**Cast iron stovetop kettle**

**Who and why**
- For homes and cabins that cook on gas or wood stoves.
- One kettle boils water for the household and also pours into a mug or coffee filter.

**Use**
- Holds 2 litres without running over.
- Boils 2 litres on a ring that puts 1.8 kW into the water, without pushing water out of the spout.
- Pouring lip reaches at least 60 mm past the widest part of the pot.
- Lifted and poured with one bare hand on the handle, left or right. Steam must miss that hand.
- Lid lifts straight up for filling, with the handle still attached. It stays on by itself to 70 degrees of tilt.
- If the handle moves, it stays where it is left and needs less than 5 N to shift.

**Size and mass**
- In use: at most 280 long, 200 wide and 250 mm high.
- Stored: fits under a shelf 190 mm high.
- Empty mass: at most 3.7 kg.
- Flat base at least 140 mm across that does not rock on a hot plate.
- Handle takes a hand 95 mm wide, with 30 mm of finger room below it.

**Loads and duty**
- Handle carries 150 N upward without permanent bending.
- The emptied kettle can be tipped right over by the handle to drain.
- Four boils a day for ten years.

**Environment**
- Open flame, boiling water and steam. The owner dries and oils the iron.
- Surfaces that water or steam touches must suit food.

**Making**
- 20,000 a year.
- The maker is a small cookware foundry. Its green sand moulds have flat joints only, and assembly is by hand.

# The design

Heights are measured from the underside of the base, and x runs toward the spout.

**What the brief asks of the structure**

The empty kettle comes to 3.36 kg and brim-full water adds 2.3 kg, so a full lift is about 55 N. The 150 N load covers that 2.7 times and puts 75 N on each side of the handle. Draining hangs the empty weight, 33 N, sideways on the handle.

**1. A handle over the top that folds**

- A side handle opposite the spout needs 30 mm for fingers and about 20 mm for the grip. With a 180 mm pot and 60 mm of spout that makes 290 mm, past the 280 mm limit.
- A fixed arch under the 190 mm shelf, with a 21 mm grip, would have its underside at 169 mm. The knob's bolt ends at 167 mm, which leaves 2 mm for fingers.
- A folding bail meets both heights. It stands 224 mm high with 36 mm of finger room, and folded the kettle is 167 mm high.

**2. The pivots lie in line with the spout**

With the pivots across the spout, the bail would swing in the pouring plane and a second hand would have to tip the pot. With the axis along the spout, tipping the grip tips the body. The bail then folds to either side, which suits both hands.

It travels 75 degrees each way, until the straps meet stops inside the lugs. There the grip is 77.5 x sin 75 - 10.5 = 64 mm from the centre, 6 mm outside the lid's edge, and 25 mm clear of the cone. Without stops it could be pushed on to 102 degrees and would rest on hot iron. The rivet heads are 120 mm apart and the lid is 116 mm across, so the lid lifts straight out.

**3. A low, long spout**

A short beak on the cone would not reach 60 mm past the pot. A gooseneck rooted low in the wall puts its lip 72 mm past it. The lip is about 3 mm above the 124 mm rim, so the rim limits filling. The bore narrows to about 12 mm at the tip. A notch leaves a longer lower lip to throw the stream clear.

**4. Steam needs its own way out**

The spout's port is under water in a filled kettle, so trapped steam would drive water up the spout. Three 8.5 mm vents in the lid give 170 mm². At 1.8 kW, 0.8 g/s of steam leaves at 8 m/s. With a discharge factor of 0.7 that needs 38 Pa, or 4 mm of water; 6 mm vents would need 15 mm. Two litres of boiling water stand about 24 mm below the lip.

The vents are 40 mm from the centre and square to the dome, so they lean 26 degrees outward. At the height of the grip's underside the jets are 73 mm from the centre, and the grip ends at 55 mm.

**5. Body: one grey iron casting**

- The wall is 4.1 mm, thin enough for the mass limit and thick enough for green sand.
- The mould parts in the plane of spout and lugs. This is a flat joint, and both halves draw from the whole outline. A joint at the shoulder would trap the spout.
- One core forms the room, the spout's bore and a pocket under each lug. The pockets leave about 4 mm of iron under the trough between the lugs, where a solid root would cool late and shrink porous.
- The lugs are 5 mm thick at the pivot hole.
- A ledge stands 2.5 mm proud inside each lug. A 17 mm spot face round the pivot seats the strap and leaves the ledge's two ends standing as the bail's stops. A 50 N push on the folded grip puts 50 x 77.5 / (2 x 4.8) = 404 N on each. The strap meets the ledge's level top at 15 degrees, so it bears on the inner edge, 2.5 mm long. At the strap's yield of 355 MPa a strip 404 / (2.5 x 355) = 0.46 mm wide carries that, so the edge beds in slightly before it holds; its wear is to be tested.
- A raised line inside, 98.5 mm up, marks 2 litres of cold water: 1.75 below the shoulder, 0.23 in the cone and 0.02 in the spout. It lies under the slope, so it shows only across the mouth, from 45 degrees or lower.

**6. Bail: two straps, a grip and one long rivet**

The straps are S355 strip, 14 x 2.5 mm. Each steps in 9 mm from its lug to the 110 mm grip. The weakest section is at the upper hole, 8.8 x 2.5 mm, with a modulus of 9.17 mm³.

- Lifting: 75 N x 9 mm / 9.17 = 74 MPa, plus 3 MPa of pull.
- Draining: (16.5 N x 77.5 mm + 19.6 N x 9 mm) / 9.17 = 159 MPa, against a yield of 355 MPa.

A 5 mm steel rod runs through the beech grip and draws both straps onto its end faces, so the wood braces the corners. Beech also insulates the hand.

**7. Pivots that hold the bail but cannot lock**

A plain rivet peened tight on the strap would give friction that depends on each hammer blow and fades with wear. Here a 5 mm shoulder bears on the lug, and peening cannot pinch the strap. Four disc springs under the head press the strap on the lug with 51 N.

Friction acts at a radius of about 5.2 mm on the lug and 2.6 mm at the springs' inner edges. With a coefficient of 0.15 to 0.3, the two pivots hold 2 x 51 N x 7.8 mm x 0.15 to 0.3 = 0.12 to 0.24 Nm. The bail's weight needs 0.05 Nm. At the grip that is 1.5 to 3.1 N, and raising the bail from its stop takes 0.6 N more.

**8. A loose lid with a wooden knob**

A skirt 8 mm deep centres the lid with 1 mm of play all round, and its weight holds it. Its centre of mass is about 7 mm above the seat and its edge at 58 mm, so it topples at atan(58/7) = 83 degrees. A beech knob, 31 mm across, is clamped by a stainless M5 bolt.

Two keys on the skirt, half a turn apart, drop into notches in the mouth, so the lid seats only with its vents square to the straps, to either side. Anywhere else it rocks on the two keys, 4 mm up, until it is turned. A cast dot opposite the vents marks the side that faces the user.

**Making, at 20,000 a year**

- **Body:** green sand casting with one core, held at the mouth and spout tip. Base, rim, mouth and lug faces are milled. The spout stands across the front pivot axis about 65 mm beyond the lug, so both lugs are drilled outward from the inside with a right-angle head. The same head spot-faces the straps' seats, and an 8 mm cutter plunges the lid's two notches. Oil is baked on.
- **Lid:** green sand casting parted at the seat, with draft on brim and skirt. The holes are drilled in a jig, and oil is baked on.
- **Straps:** progressive die, worthwhile at 40,000 alike. They are then tumbled and blackened.
- **Rivets and rod:** cold headed from soft C10C wire, so that the second end can be formed at assembly.
- **Grip and knob:** turned from beech dowel with the grain along the axis, drilled and varnished.
- **Bought:** M5 x 35 carriage bolt, spring washer, nut and eight 10 x 5.2 x 0.25 disc springs, all stainless.

**Assembly**

1. Check the castings for cracks and leaks, and season them before any wood is fitted.
2. Hold the straps on the grip, push the rod through and spin its end over.
3. Set the bail between the lugs.
4. Put four springs on each rivet, turned in alternation, and push the rivets through from the lid side. Back the heads and peen the tails with light hammer blows; the spout leaves no room for a press.
5. Clamp the knob to the lid from below.
6. Slide the lid in under the grip and lower it into the mouth, its keys in the notches.

**Check against the brief**

- Capacity 2 litres: met, 2.3 brim full.
- Boil at 1.8 kW: 4 mm of head against about 24 by calculation; to be tested. A fuller kettle can still spit, so a cast line inside marks 2 litres; how well it reads is to be tested. Steam leaves the wide vents slowly, and its drift is to be tested.
- Lip reach 60 mm: met, 72.
- One-handed pouring, either hand: the pivot axis allows it; the effort at the wrist is to be tested.
- Cool grip and steam clear of the hand: to be tested with the bail upright. Raising the bail from the vents' side takes the hand through the jets. That misses the brief: the vents must move, or the bail be kept from folding to their side. If the lid could be turned so that the vents face a strap, a jet would strike and heat that strap; the keys prevent it once the lid is seated. A lid left standing on its keys can still face a strap, and lets steam out round the rim; to be tested. A card in the box, not yet drawn up, is to tell the user to keep the lid's dot on the near side, which puts the vents on the far one, and to fold the bail to the near side; an arm reaching across is to be tested.
- Lid lifts straight out: met, 2.1 mm each side when centred and 1.1 at the end of its play.
- Lid stays on to 70 degrees: 83 by calculation; to be tested. It must be held or removed for draining.
- Handle stays put and moves under 5 N: 4 N by calculation with the spring gap 0.2 mm tight, but 4.8 N if the springs are also 25% strong, as DIN 2093 allows. With friction only assumed, under 5 N isn't shown; to be tested, and the springs softened if it fails.
- Size in use: met, 253 x 180 x 224 mm. Stored height: met, 167.
- Mass 3.7 kg: met as drawn, 3.36. Walls cast about 0.4 mm too thick would use up the margin, so their tolerance must be set and first castings weighed.
- Base 140 mm: met, 157 flat. It is milled; rocking when hot is to be tested.
- Hand 95 mm and finger room 30 mm: met, 110 and 36.
- 150 N lift: met. Straps 77 MPa of 355; rivet tails 75 N / 9.1 mm² = 8 MPa in shear and 75 N x 1.25 mm / 3.86 mm³ = 24 MPa in bending, where soft C10C yields near 200; lugs under 10 MPa, where the weakest grey iron breaks at about 100.
- Draining: met, 159 MPa in the straps. A brim-full kettle swung quickly onto its side reaches 159 x 55/33 = 265 MPa, still under the yield. Straps 2 mm thick would reach 415 MPa and bend; the thicker ones cost 0.5 mm of room each side of the lid.
- Ten years' duty: to be tested. That is 14,600 boils, and the straps' fatigue at their holes must be worked out. The springs take up wear, but blackened pivots can rust, so stainless rivets or regular oiling must be chosen.
- Food contact: seasoned iron, stainless steel, the bare beech in the knob's bore and, where steam escapes, varnish and blackened steel, whose food-safe grades must still be chosen; to be tested.

Other trade-offs: the folded grip hangs above hot iron; its heat over a flame is to be tested. The spout wall thickens to about 5 mm at its ridges. The lid's skirt stays as cast, so its play will vary; its tolerance must be set against the 1.1 mm left at the rivet heads. The knob's bolt hole is unsealed and needs a sealer specified.

design.py (build123d, millimetres) builds the pieces and their assembly, and ends with product, the parts list, where each made piece names the folder of its shop programs. Its other words: bodies: what moves as one, the first standing still; joins: how the copies of a body hold; joints: a tree, each at 0 in the pose drawn; after: joints that move first; holds_by: the pair that keeps a setting, or hand, or load; loose: taken away before the rest moves; flexible: thin and springy; stops: copies that meet at the end of a range; order: each copy with the way it comes from, and how far; show: about six seconds of the product at work; set: formed after fitting; carries: the load of its use; yearly: how many are made in a year; spec: the ratings, loads, sizes and flows of such a product.

FILE: design.py
"""Cast iron stovetop kettle, about 2 litres, with a loose lid and a folding bail."""

import math

from build123d import *


# Body
BASE_R, BASE_EDGE = 81, 3
SHOULDER_R, SHOULDER_Z, SHOULDER_EDGE = 90.5, 89, 7
NECK_R, NECK_Z, RIM_Z = 60.5, 120, 124
NECK_FOOT = (63, 116.5)  # where the neck's cove runs into the cone
BLEND = 3
WALL, MOUTH_R = 4.1, 55
FILL_Z, FILL_LINE_R = 98.5, 1.5  # raised line inside the cone that marks 2 litres
DRAFT = 2
CONE = math.atan2(NECK_Z - SHOULDER_Z, SHOULDER_R - NECK_R)
APEX_Z = NECK_Z + NECK_R * math.tan(CONE)

# Spout: x and z of its centre line and its outside diameter there; the notch trims its end
SPOUT = [(72, 45.5, 34), (87, 47.5, 32), (101.5, 50.5, 29), (113.5, 57, 26), (121.5, 69, 23), (127, 87, 21.5),
         (131.5, 104, 21.5), (135.5, 116, 21.5), (142.5, 126.5, 22), (153, 131.5, 21), (166, 133.5, 20), (182, 134.5, 19.5)]
SPOUT_RINGS = 30
RIDGE = 20  # slope of the two flats that meet in a ridge along each flank
# The notch that leaves two lips, as x and z
NOTCH = [(159, 154), (159, 140.5), (154, 134.5), (162, 129), (166, 113), (200, 113), (200, 154)]
NOTCH_R, LIP_R = 3, 6
SWELL_X, SWELL_Z, SWELL_R = 90, 86, 18  # upright fairing from the spout's root to the shoulder

# Lugs
PIVOT_Z = 136
LUG_X, LUG_T, LUG_R = 66.5, 5, 8  # inner face, thickness at the hole, radius of the top
LUG_LEAN, LUG_FLARE, LUG_EDGE = 6, 12, 1.5
TROUGH_Z, TROUGH_R = 121, 4
POCKET_X, POCKET_W, POCKET_R = 69.5, 17, 4  # cored under each lug to keep the wall even

# Lid, measured from its seat
LID_R, LID_H, BRIM_T, BRIM_EDGE = 58, 19, 4, 1.5
DOME_R, DOME_H, DOME_Z = 57, 28.5, -9  # half axes and centre of the elliptic dome
SKIRT_R, SKIRT_H, SKIRT_T, SKIRT_EDGE = MOUTH_R - 1, 8, 4, 1
BOSS_R, BOSS_Z = 8, 14
VENT_D, VENT_Y, VENT_TURNS = 8.5, 40, (-20, 0, 20)  # steam vents on the far side of the dome, aimed past the grip
VENT_Z = DOME_Z + DOME_H * math.sqrt(1 - (VENT_Y / DOME_R) ** 2)
VENT = Plane((0, VENT_Y, VENT_Z), z_dir=(0, VENT_Y / DOME_R**2, (VENT_Z - DOME_Z) / DOME_H**2))  # square to the dome
VENTS = [Plane(Rot(0, 0, turn) * VENT.location) for turn in VENT_TURNS]
MARK_D, MARK_H = 8, 1.5  # dot opposite the vents, for the user's side
MARK = Plane(Rot(0, 0, 180) * VENT.location).offset(-0.5)  # its foot is sunk in the dome
KEYS, KEY_R, KEY_H = [(37.5, 37.5), (-37.5, -37.5)], 3, 4  # on the skirt, for two notches in the mouth

# Knob, with a DIN 603 M5 bolt, a DIN 127 spring washer and an ISO 4032 nut
KNOB_FOOT, KNOB_WAIST, KNOB_CROWN, KNOB_TOP = (10.5, 0), (11, 4), (16.5, 14), (7.5, 21)
KNOB_COVE, KNOB_EDGE = 10, 4
KNOB_H = KNOB_TOP[1]
BOLT_HEAD_D, BOLT_HEAD_H = 13, 3
BOLT_D, BOLT_PITCH, BOLT_L, BOLT_THREAD, BOLT_SHANK, BOLT_NECK = 5, 0.8, 35, 16, 4.5, 3.5
BOLT_HOLE, BOLT_SQUARE, BOLT_SQUARE_H = 5.5, 5.1, 4
WASHER_D, WASHER_B, WASHER_T, WASHER_SPLIT = 9.2, 1.8, 1.2, 0.3  # pressed flat from 2.4
NUT_AF, NUT_H = 8, 4.7

# Bail
BAIL_H = 77.5
GRIP_D, GRIP_L, GRIP_EDGE = 21, 110, 3
GRIP_BORE = 5.3
STRAP_W, STRAP_T, STRAP_TAB, STRAP_BEND_R = 14, 2.5, 8, 3
STRAP_OFFSET = LUG_X - STRAP_T - GRIP_L / 2
PIN_D, STRAP_HOLE = 5, 5.2  # rod and rivet's shoulder alike, so a strap fits either way up
ROD_HEAD_D, ROD_HEAD_H = 7, 2.2
RIVET_HEAD_D, RIVET_HEAD_H, RIVET_EDGE = 11, 2.5, 1
PEEN_D, PEEN_H = 5.5, 1.5
TAIL_D, TAIL_HOLE = 3.4, 3.5  # tail of the rivet

# Friction of the bail: DIN 2093 C 10 disc springs, stacked in turn under each rivet head, press the strap on its lug.
# A stack is 2.2 high when free and 1.0 when flat; it gives 51 N as fitted, and 45 to 55 N in a gap that is 0.2 off.
DISCS, DISC_D, DISC_BORE, DISC_T = 4, 10, 5.2, 0.25
DISC_H = 0.35  # pressed down from 0.55
PIVOT_L = STRAP_T + DISCS * DISC_H

# The bail folds until its straps land on a ledge inside each lug, which is spot-faced round the pivot
FOLD = 75
SEAT_R, STOP_Y = 8.5, 9  # radius of the spot face, half width of the ledge
STOP_Z = PIVOT_Z + SEAT_R * math.sin(math.radians(90 - FOLD) - math.asin(STRAP_W / 2 / SEAT_R))

UP = (Align.CENTER, Align.CENTER, Align.MIN)
DOWN = (Align.CENTER, Align.CENTER, Align.MAX)


def corner(sketch, point):
    return sketch.vertices().sort_by_distance(point)[0]


def pot(wall=0):
    """The pot with its cone run out to a point; with a wall, the room inside it."""
    with BuildPart() as solid:
        with BuildSketch(Plane.XZ) as section:
            Polygon((-BASE_R, 0), (BASE_R, 0), (SHOULDER_R, SHOULDER_Z), (0, APEX_Z), (-SHOULDER_R, SHOULDER_Z), align=None)
            if wall:
                offset(amount=-wall)
            split(bisect_by=Plane.YZ)
            fillet(corner(section, (BASE_R, 0)), BASE_EDGE)
            fillet(corner(section, (SHOULDER_R, SHOULDER_Z)), SHOULDER_EDGE - wall)
        revolve(axis=Axis.Z)
    return solid.part.rotate(Axis.Z, 90)


def gooseneck(wall=0):
    """The spout with a ridge along each flank; with a wall, its round bore."""
    ridge = math.radians(RIDGE)
    side = Edge.make_spline([(x, d / 2, z) for x, z, d in SPOUT])  # runs along the spout's flank, so its y is the radius
    with BuildPart() as tube:
        for step in range(SPOUT_RINGS + 1):
            at, way = side @ (step / SPOUT_RINGS), side % (step / SPOUT_RINGS)
            with BuildSketch(Plane((at.X, 0, at.Z), x_dir=(-way.Z, 0, way.X), z_dir=(way.X, 0, way.Z))):
                if wall:
                    Circle(at.Y - wall)
                else:
                    x, y, crest = at.Y * math.sin(ridge), at.Y * math.cos(ridge), at.Y / math.cos(ridge)
                    with BuildLine():
                        Polyline((0, crest), (x, y))
                        ThreePointArc((x, y), (at.Y, 0), (x, -y))
                        Polyline((x, -y), (0, -crest))
                        mirror(about=Plane.YZ)
                    make_face()
        loft()
    return tube.part


def lugs():
    """Both lugs as one bar, before the trough parts them."""
    flare, lean = math.radians(LUG_FLARE), math.tan(math.radians(LUG_LEAN))
    foot, top = SHOULDER_Z + WALL, PIVOT_Z + 2 * LUG_R
    y, z = LUG_R * math.cos(flare), PIVOT_Z + LUG_R * math.sin(flare)
    root = y + (z - foot) * math.tan(flare)
    with BuildPart() as bar:
        with BuildSketch(Plane.YZ):
            with BuildLine():
                Polyline((y, z), (root, foot), (-root, foot), (-y, z))
                ThreePointArc((-y, z), (0, PIVOT_Z + LUG_R), (y, z))
            make_face()
        extrude(amount=SHOULDER_R, both=True)
        with Locations(Location((0, 0, foot), 90)):
            Cone(*(LUG_X + LUG_T + (PIVOT_Z - h) * lean for h in (foot, top)), top - foot, align=UP, mode=Mode.INTERSECT)
        fillet(bar.faces().filter_by(GeomType.CONE).edges().filter_by_position(Axis.Z, foot + 1, top), LUG_EDGE)
    return bar.part


def bail_stops():
    """A ledge inside each lug; the spot face round the pivot leaves its two ends to catch the strap."""
    with BuildPart() as stops:
        with BuildSketch(Plane.YZ):
            with Locations((0, STOP_Z)):
                Rectangle(2 * STOP_Y, STOP_Z - TROUGH_Z + WALL / 2, align=(Align.CENTER, Align.MAX))
            with Locations((0, PIVOT_Z)):
                Circle(SEAT_R, mode=Mode.SUBTRACT)
        extrude(amount=LUG_X + LUG_T / 2, both=True)
        Box(2 * (LUG_X - STRAP_T), 2 * SHOULDER_R, 2 * PIVOT_Z, mode=Mode.SUBTRACT)
    return stops.part


def body_outside():
    """Pot, lugs, neck and spout as one solid."""
    with BuildPart() as body:
        add(pot())
        add(lugs())
        fillet(body.edges(Select.NEW), BLEND)
        with Locations(Location((SWELL_X - SWELL_R, 0, SWELL_Z), 180)):
            Cylinder(SWELL_R, SWELL_Z - SPOUT[1][1], align=DOWN)
        add(gooseneck())
        fillet(body.edges(Select.NEW), BLEND)
        with BuildSketch(Plane.XZ):
            with Locations((0, TROUGH_Z)):
                RectangleRounded(2 * LUG_X, APEX_Z, TROUGH_R, align=(Align.CENTER, Align.MIN))
        extrude(amount=SHOULDER_R, both=True, mode=Mode.SUBTRACT)
        add(bail_stops())
        with BuildSketch(Plane.YZ):
            with BuildLine():
                Polyline(NECK_FOOT, (0, NECK_FOOT[1]), (0, RIM_Z), (NECK_R, RIM_Z))
                TangentArc((NECK_R, RIM_Z), NECK_FOOT, tangent=(0, -1))
            make_face()
        revolve(axis=Axis.Z)
        with BuildSketch(Plane.XZ) as notch:
            Polygon(*NOTCH, align=None)
            fillet(corner(notch, NOTCH[2]), NOTCH_R)
            fillet(corner(notch, NOTCH[3]), LIP_R)
        extrude(amount=SPOUT[-1][2], both=True, taper=-DRAFT, mode=Mode.SUBTRACT)
    return body.part


def body_hollow():
    """The room inside the pot, with a rounded pocket in the root of each lug."""
    with BuildPart() as hollow:
        with BuildSketch(Plane.XZ):
            with Locations((0, TROUGH_Z - WALL)):
                RectangleRounded(2 * POCKET_X, TROUGH_Z - SHOULDER_Z, POCKET_R, align=(Align.CENTER, Align.MAX))
        extrude(amount=POCKET_W / 2, both=True, taper=DRAFT)
        fillet(hollow.faces().filter_by(Axis.Y).edges(), BLEND)
        add(pot(WALL))
        fillet(hollow.edges(Select.NEW), BLEND)
        with Locations((0, 0, FILL_Z)):
            Torus((APEX_Z - FILL_Z) / math.tan(CONE) - WALL / math.sin(CONE), FILL_LINE_R, mode=Mode.SUBTRACT)
    return hollow.part


def make_body():
    with BuildPart() as body:
        add(body_outside())
        add(body_hollow(), mode=Mode.SUBTRACT)
        add(gooseneck(WALL), mode=Mode.SUBTRACT)
        with Locations((0, 0, RIM_Z)):
            Cylinder(MOUTH_R, RIM_Z - SHOULDER_Z, align=DOWN, rotation=(0, 0, 90), mode=Mode.SUBTRACT)
        with Locations(*[(x, y, RIM_Z) for x, y in KEYS]):
            Cylinder(KEY_R + MOUTH_R - SKIRT_R, RIM_Z - SHOULDER_Z, align=DOWN, mode=Mode.SUBTRACT)
        with BuildSketch(Plane.YZ):
            with Locations((0, PIVOT_Z)):
                Circle(TAIL_HOLE / 2)
        extrude(amount=SHOULDER_R, both=True, mode=Mode.SUBTRACT)
    return body.part


def lid_outside():
    """Half section of dome, brim and skirt; the brim lies on the rim all round."""
    slope = math.tan(math.radians(DRAFT))
    with BuildSketch() as section:
        with Locations((0, DOME_Z)):
            Ellipse(DOME_R, DOME_H)
        Rectangle(LID_R, LID_H, align=Align.MIN, mode=Mode.INTERSECT)
        Polygon((0, 0), (LID_R, 0), (LID_R - BRIM_T * slope, BRIM_T), (0, BRIM_T), align=None)
        fillet(corner(section, (LID_R, BRIM_T)), BRIM_EDGE)
        fillet(corner(section, (DOME_R - WALL, BRIM_T)), BLEND)
        Polygon((0, -SKIRT_H), (SKIRT_R - SKIRT_H * slope, -SKIRT_H), (SKIRT_R, 0), (0, 0), align=None)
        fillet(corner(section, (SKIRT_R, -SKIRT_H)), SKIRT_EDGE)
    return section.sketch


def lid_hollow():
    """Half section of the room under the dome, round the nut's boss."""
    under_brim = (DOME_R - WALL) * math.sqrt(1 - (DOME_Z / (DOME_H - WALL)) ** 2)
    with BuildSketch() as section:
        with Locations((0, DOME_Z)):
            Ellipse(DOME_R - WALL, DOME_H - WALL)
        Rectangle(LID_R, LID_H, align=Align.MIN, mode=Mode.INTERSECT)
        Polygon((0, -SKIRT_H), (SKIRT_R - SKIRT_T, -SKIRT_H), (under_brim, 0), (0, 0), align=None)
        Polygon((0, BOSS_Z), (BOSS_R, BOSS_Z), (BOSS_R + WALL, BOSS_Z + WALL), (0, BOSS_Z + WALL), align=None, mode=Mode.SUBTRACT)
        fillet(corner(section, (BOSS_R + WALL, BOSS_Z + WALL)), BLEND)
    return section.sketch


def lid_casting():
    with BuildPart() as lid:
        with BuildSketch(Plane.XZ):
            add(lid_outside())
            add(lid_hollow(), mode=Mode.SUBTRACT)
        revolve(axis=Axis.Z)
        height = KEY_H + BRIM_T / 2  # each key runs up into the brim
        with Locations(*[(x, y, -KEY_H) for x, y in KEYS]):
            Cone(KEY_R - height * math.tan(math.radians(DRAFT)), KEY_R, height, align=UP)
        with Locations(MARK):
            add(dome(MARK_D, MARK_H))
    return lid.part


def make_lid():
    with BuildPart() as lid:
        add(lid_casting())
        Hole(BOLT_HOLE / 2)
        with Locations(*VENTS):
            Hole(VENT_D / 2, 2 * WALL)
    return lid.part


def knob_section():
    with BuildSketch() as section:
        Polygon((0, 0), KNOB_FOOT, KNOB_WAIST, KNOB_CROWN, KNOB_TOP, (0, KNOB_H), align=None)
        fillet(corner(section, KNOB_WAIST), KNOB_COVE)
        fillet(corner(section, KNOB_CROWN), KNOB_EDGE)
    return section.sketch


def make_knob():
    with BuildPart() as knob:
        with BuildSketch(Plane.XZ):
            add(knob_section())
        revolve(axis=Axis.Z)
        Hole(BOLT_HOLE / 2)
        with Locations((0, 0, KNOB_H)):
            Box(BOLT_SQUARE, BOLT_SQUARE, BOLT_SQUARE_H, align=DOWN, mode=Mode.SUBTRACT)
    return knob.part


def make_grip():
    with BuildPart() as grip:
        Cylinder(GRIP_D / 2, GRIP_L)
        fillet(grip.edges().filter_by(GeomType.CIRCLE), GRIP_EDGE)
        Hole(GRIP_BORE / 2)
    return grip.part


def make_strap():
    """The pivot hole lies at the origin, on the face that bears on the lug."""
    x = -STRAP_T / 2
    with BuildPart() as strap:
        with BuildSketch(Plane.XZ):
            with BuildLine():
                FilletPolyline((x, -STRAP_W), (x, STRAP_TAB), (x - STRAP_OFFSET, BAIL_H - STRAP_TAB),
                               (x - STRAP_OFFSET, BAIL_H + STRAP_W), radius=STRAP_BEND_R + STRAP_T / 2)
                offset(amount=STRAP_T / 2)
            make_face()
        extrude(amount=STRAP_W, both=True)
        with BuildSketch(Plane.YZ):
            SlotCenterPoint((0, BAIL_H / 2), (0, 0), STRAP_W)
            with Locations((0, 0), (0, BAIL_H)):
                Circle(STRAP_HOLE / 2, mode=Mode.SUBTRACT)
        extrude(amount=2 * STRAP_OFFSET, both=True, mode=Mode.INTERSECT)
    return strap.part


def dome(d, h):
    """A domed head that stands on z = 0."""
    radius = (d**2 / 4 + h**2) / (2 * h)
    with BuildPart() as head:
        with Locations((0, 0, h - radius)):
            Sphere(radius)
        split(bisect_by=Plane.XY)
    return head.part


def make_grip_rod():
    """One long rivet: it draws both straps tight on the ends of the grip, which brace the bail's corners."""
    reach = GRIP_L / 2 + STRAP_T
    with BuildPart() as rod:
        Cylinder(PIN_D / 2, 2 * reach)
        with Locations(Plane.XY.offset(reach), -Plane.XY.offset(-reach)):
            add(dome(ROD_HEAD_D, ROD_HEAD_H))
    return rod.part


def make_pivot_rivet():
    """The shoulder bears on the lug at z = 0; the tail is peened over the lug's outer face."""
    with BuildPart() as rivet:
        with Locations((0, 0, -PIVOT_L)):
            Cylinder(RIVET_HEAD_D / 2, RIVET_HEAD_H, align=DOWN)
        fillet(rivet.edges().sort_by(Axis.Z)[0], RIVET_EDGE)
        Cylinder(PIN_D / 2, PIVOT_L, align=DOWN)
        Cylinder(TAIL_D / 2, LUG_T + PEEN_H / 2, align=UP)
        with Locations(Location((0, 0, LUG_T), (0, -LUG_LEAN, 0))):
            add(dome(PEEN_D, PEEN_H))
    return rivet.part


def make_disc_spring():
    """As pressed, about its middle; the inner edge is on top."""
    low, high = -DISC_H / 2, DISC_H / 2
    with BuildPart() as disc:
        with BuildSketch(Plane.XZ):
            Polygon((DISC_D / 2, low), (DISC_D / 2, low + DISC_T), (DISC_BORE / 2, high), (DISC_BORE / 2, high - DISC_T), align=None)
        revolve(axis=Axis.Z)
    return disc.part


def make_knob_bolt():
    with BuildPart() as bolt:
        add(dome(BOLT_HEAD_D, BOLT_HEAD_H))
        Box(BOLT_D, BOLT_D, BOLT_NECK, align=DOWN)
        Cylinder(BOLT_SHANK / 2, BOLT_L, align=DOWN)
        with Locations((0, 0, -BOLT_L)):
            Cylinder(BOLT_D / 2, BOLT_THREAD, align=UP)
        chamfer(bolt.edges().sort_by(Axis.Z)[0], BOLT_PITCH / 2)
    return bolt.part


def make_lock_washer():
    with BuildPart() as washer:
        Cylinder(WASHER_D / 2, WASHER_T, align=UP)
        Hole(WASHER_D / 2 - WASHER_B)
        with Locations(Location((WASHER_D / 2, 0, WASHER_T / 2), (30, 0, 0))):
            Box(WASHER_D / 2, WASHER_SPLIT, 4 * WASHER_T, mode=Mode.SUBTRACT)
    return washer.part


def make_nut():
    with BuildPart() as nut:
        with BuildSketch():
            RegularPolygon(NUT_AF / 2, 6, major_radius=False)
            Circle(BOLT_D / 2, mode=Mode.SUBTRACT)
        extrude(amount=NUT_H)
    return nut.part


if __name__ == "__main__":
    sides = [Rot(0, 0, 0), Rot(0, 0, 180)]
    along_x = Rot(0, 90, 0)
    stack = [Pos(0, 0, (n + 0.5) * DISC_H - PIVOT_L) * Rot(180 * n, 0, 0) for n in range(DISCS)]
    strap, rivet, disc = make_strap(), make_pivot_rivet(), make_disc_spring()
    assembly = Compound(children=[
        Location() * make_body(),  # Body-1
        Pos(0, 0, RIM_Z) * make_lid(),  # Lid-1
        Pos(0, 0, RIM_Z + LID_H) * make_knob(),  # Knob-1
        Pos(0, 0, RIM_Z + LID_H + KNOB_H) * make_knob_bolt(),  # Knob bolt-1
        Pos(0, 0, RIM_Z + BOSS_Z - WASHER_T) * make_lock_washer(),  # Lock washer-1
        Pos(0, 0, RIM_Z + BOSS_Z - WASHER_T - NUT_H) * make_nut(),  # Nut-1
        Pos(0, 0, PIVOT_Z + BAIL_H) * along_x * make_grip(),  # Grip-1
        Pos(0, 0, PIVOT_Z + BAIL_H) * along_x * make_grip_rod(),  # Grip rod-1
        *[side * Pos(LUG_X, 0, PIVOT_Z) * strap for side in sides],  # Strap
        *[side * Pos(LUG_X, 0, PIVOT_Z) * along_x * rivet for side in sides],  # Pivot rivet
        *[side * Pos(LUG_X, 0, PIVOT_Z) * along_x * place * disc for side in sides for place in stack],  # Disc spring
    ])

discs = [f"Disc spring-{n + 1}" for n in range(2 * DISCS)]
product = {
    "name": "Cast iron kettle",
    "yearly": 20000,
    "pieces": {
        "Body": {"folder": "body", "material": "cast iron", "finish": "#2b2a31 oil"},
        "Lid": {"folder": "lid", "material": "cast iron", "finish": "#2b2a31 oil"},
        "Knob": {"folder": "knob", "material": "beech", "finish": "#e8b448 varnish"},
        "Grip": {"folder": "grip", "material": "beech", "finish": "#edbe68 varnish"},
        "Strap": {"folder": "strap", "material": "structural steel S355", "finish": "blackened steel"},
        "Grip rod": {"folder": "grip_rod", "material": "cold-heading steel C10C", "finish": "blackened steel", "set": True},
        "Pivot rivet": {"folder": "pivot_rivet", "material": "cold-heading steel C10C", "finish": "blackened steel", "set": True},
        "Disc spring": {"bought": "disc spring DIN 2093 C, 10 x 5.2 x 0.25, 53 N, stainless", "material": "stainless spring steel 301",
                        "finish": "stainless steel", "grams": 0.11, "flexible": True},
        "Knob bolt": {"bought": "carriage bolt M5 x 35, DIN 603, stainless A2", "material": "stainless steel 304",
                      "finish": "#6b6864 stainless steel", "grams": 6.3,
                      "threads": [{"male": True, "d": BOLT_D, "pitch": BOLT_PITCH, "from": [0, 0, -BOLT_L], "to": [0, 0, BOLT_THREAD - BOLT_L]}]},
        "Lock washer": {"bought": "spring lock washer M5, DIN 127 B, 5.1 x 9.2 x 1.2, stainless", "material": "stainless spring steel 301",
                        "finish": "stainless steel", "grams": 0.4},
        "Nut": {"bought": "ISO4032 M5", "material": "stainless steel 304", "finish": "stainless steel"},
    },
    "bodies": {
        "kettle": ["Body-1", "Pivot rivet-1", "Pivot rivet-2", *discs],
        "bail": ["Strap-1", "Strap-2", "Grip rod-1", "Grip-1"],
        "lid": ["Lid-1", "Knob-1", "Knob bolt-1", "Lock washer-1", "Nut-1"],
    },

    "joins": [["Pivot rivet-1", "Body-1", "stake"], ["Pivot rivet-2", "Body-1", "stake"],
              ["Grip rod-1", "Strap-1", "stake"], ["Grip rod-1", "Strap-2", "stake"], ["Grip rod-1", "Grip-1", "stake"]],
    "joints": [
        {"name": "fold", "type": "hinge", "on": "kettle", "moves": "bail", "at": [0, 0, PIVOT_Z], "axis": [1, 0, 0],
         "range": [-FOLD, FOLD], "holds_by": ["Body-1", "Strap-1"]},  # the disc springs press each strap on its lug
        {"name": "lift", "type": "slide", "on": "kettle", "moves": "lid", "at": [0, 0, RIM_Z], "axis": [0, 0, 1],
         "range": [0, 120], "loose": True, "after": {"fold": FOLD}},
    ],
    "stops": [{"joint": "fold", "at": -FOLD, "between": ["Strap-1", "Body-1"]},
              {"joint": "fold", "at": FOLD, "between": ["Strap-1", "Body-1"]},
              {"joint": "lift", "at": 0, "between": ["Lid-1", "Body-1"]}],
    "order": [
        {"put": ["Body-1"]},
        {"group": "cover", "steps": [
            {"put": ["Lid-1"]},
            {"put": ["Knob-1"], "from": [0, 0, 1], "travel": 20},
            {"put": ["Knob bolt-1"], "from": [0, 0, 1], "travel": 40},
            {"put": ["Lock washer-1"], "from": [0, 0, -1], "travel": 30},
            {"put": ["Nut-1"], "from": [0, 0, -1], "travel": 30}]},
        {"group": "handle", "steps": [
            {"put": ["Grip-1"]},
            {"put": ["Strap-1"], "from": [1, 0, 0], "travel": 20},
            {"put": ["Strap-2"], "from": [-1, 0, 0], "travel": 20},
            {"put": ["Grip rod-1"], "from": [-1, 0, 0], "travel": 125}]},
        {"put": ["@handle"], "from": [0, 0, 1], "travel": 30},
        {"group": "front pivot", "steps": [
            {"put": ["Pivot rivet-1"]}, *({"put": [d], "from": [1, 0, 0], "travel": 20} for d in discs[:DISCS])]},
        {"put": ["@front pivot"], "from": [-1, 0, 0], "travel": 20},
        {"group": "rear pivot", "steps": [
            {"put": ["Pivot rivet-2"]}, *({"put": [d], "from": [-1, 0, 0], "travel": 20} for d in discs[DISCS:])]},
        {"put": ["@rear pivot"], "from": [1, 0, 0], "travel": 20},
        {"put": ["@cover"], "path": [[0, 0, 20], [0, -130, 0]]},
    ],
    "show": [{"move": {"fold": FOLD}, "seconds": 1.2}, {"move": {"lift": 70}, "seconds": 1.2}, {"move": {"lift": 0}, "seconds": 1.2},
             {"move": {"fold": -45}, "seconds": 1.6}, {"move": {"fold": 0}, "seconds": 0.8}],
    "carries": [{"on": ["Body-1"], "newtons": 23}],  # brim full of water
    "spec": {"size": [253, 180, 224], "grams": 3360,
             "loads": [{"on": "Grip-1", "newtons": 150, "way": [0, 0, 1], "at": [0, 0, PIVOT_Z + BAIL_H]},
                       {"on": "Grip-1", "newtons": 33, "way": [1, 0, 0], "at": [0, 0, PIVOT_Z + BAIL_H]}],  # lifted; tipped to drain
             "flows": [{"of": "water", "bar": 0.01, "in": [0, 0, RIM_Z - SKIRT_H], "out": [SPOUT[-3][0], 0, SPOUT[-3][1]], "bore": 11}]},
}
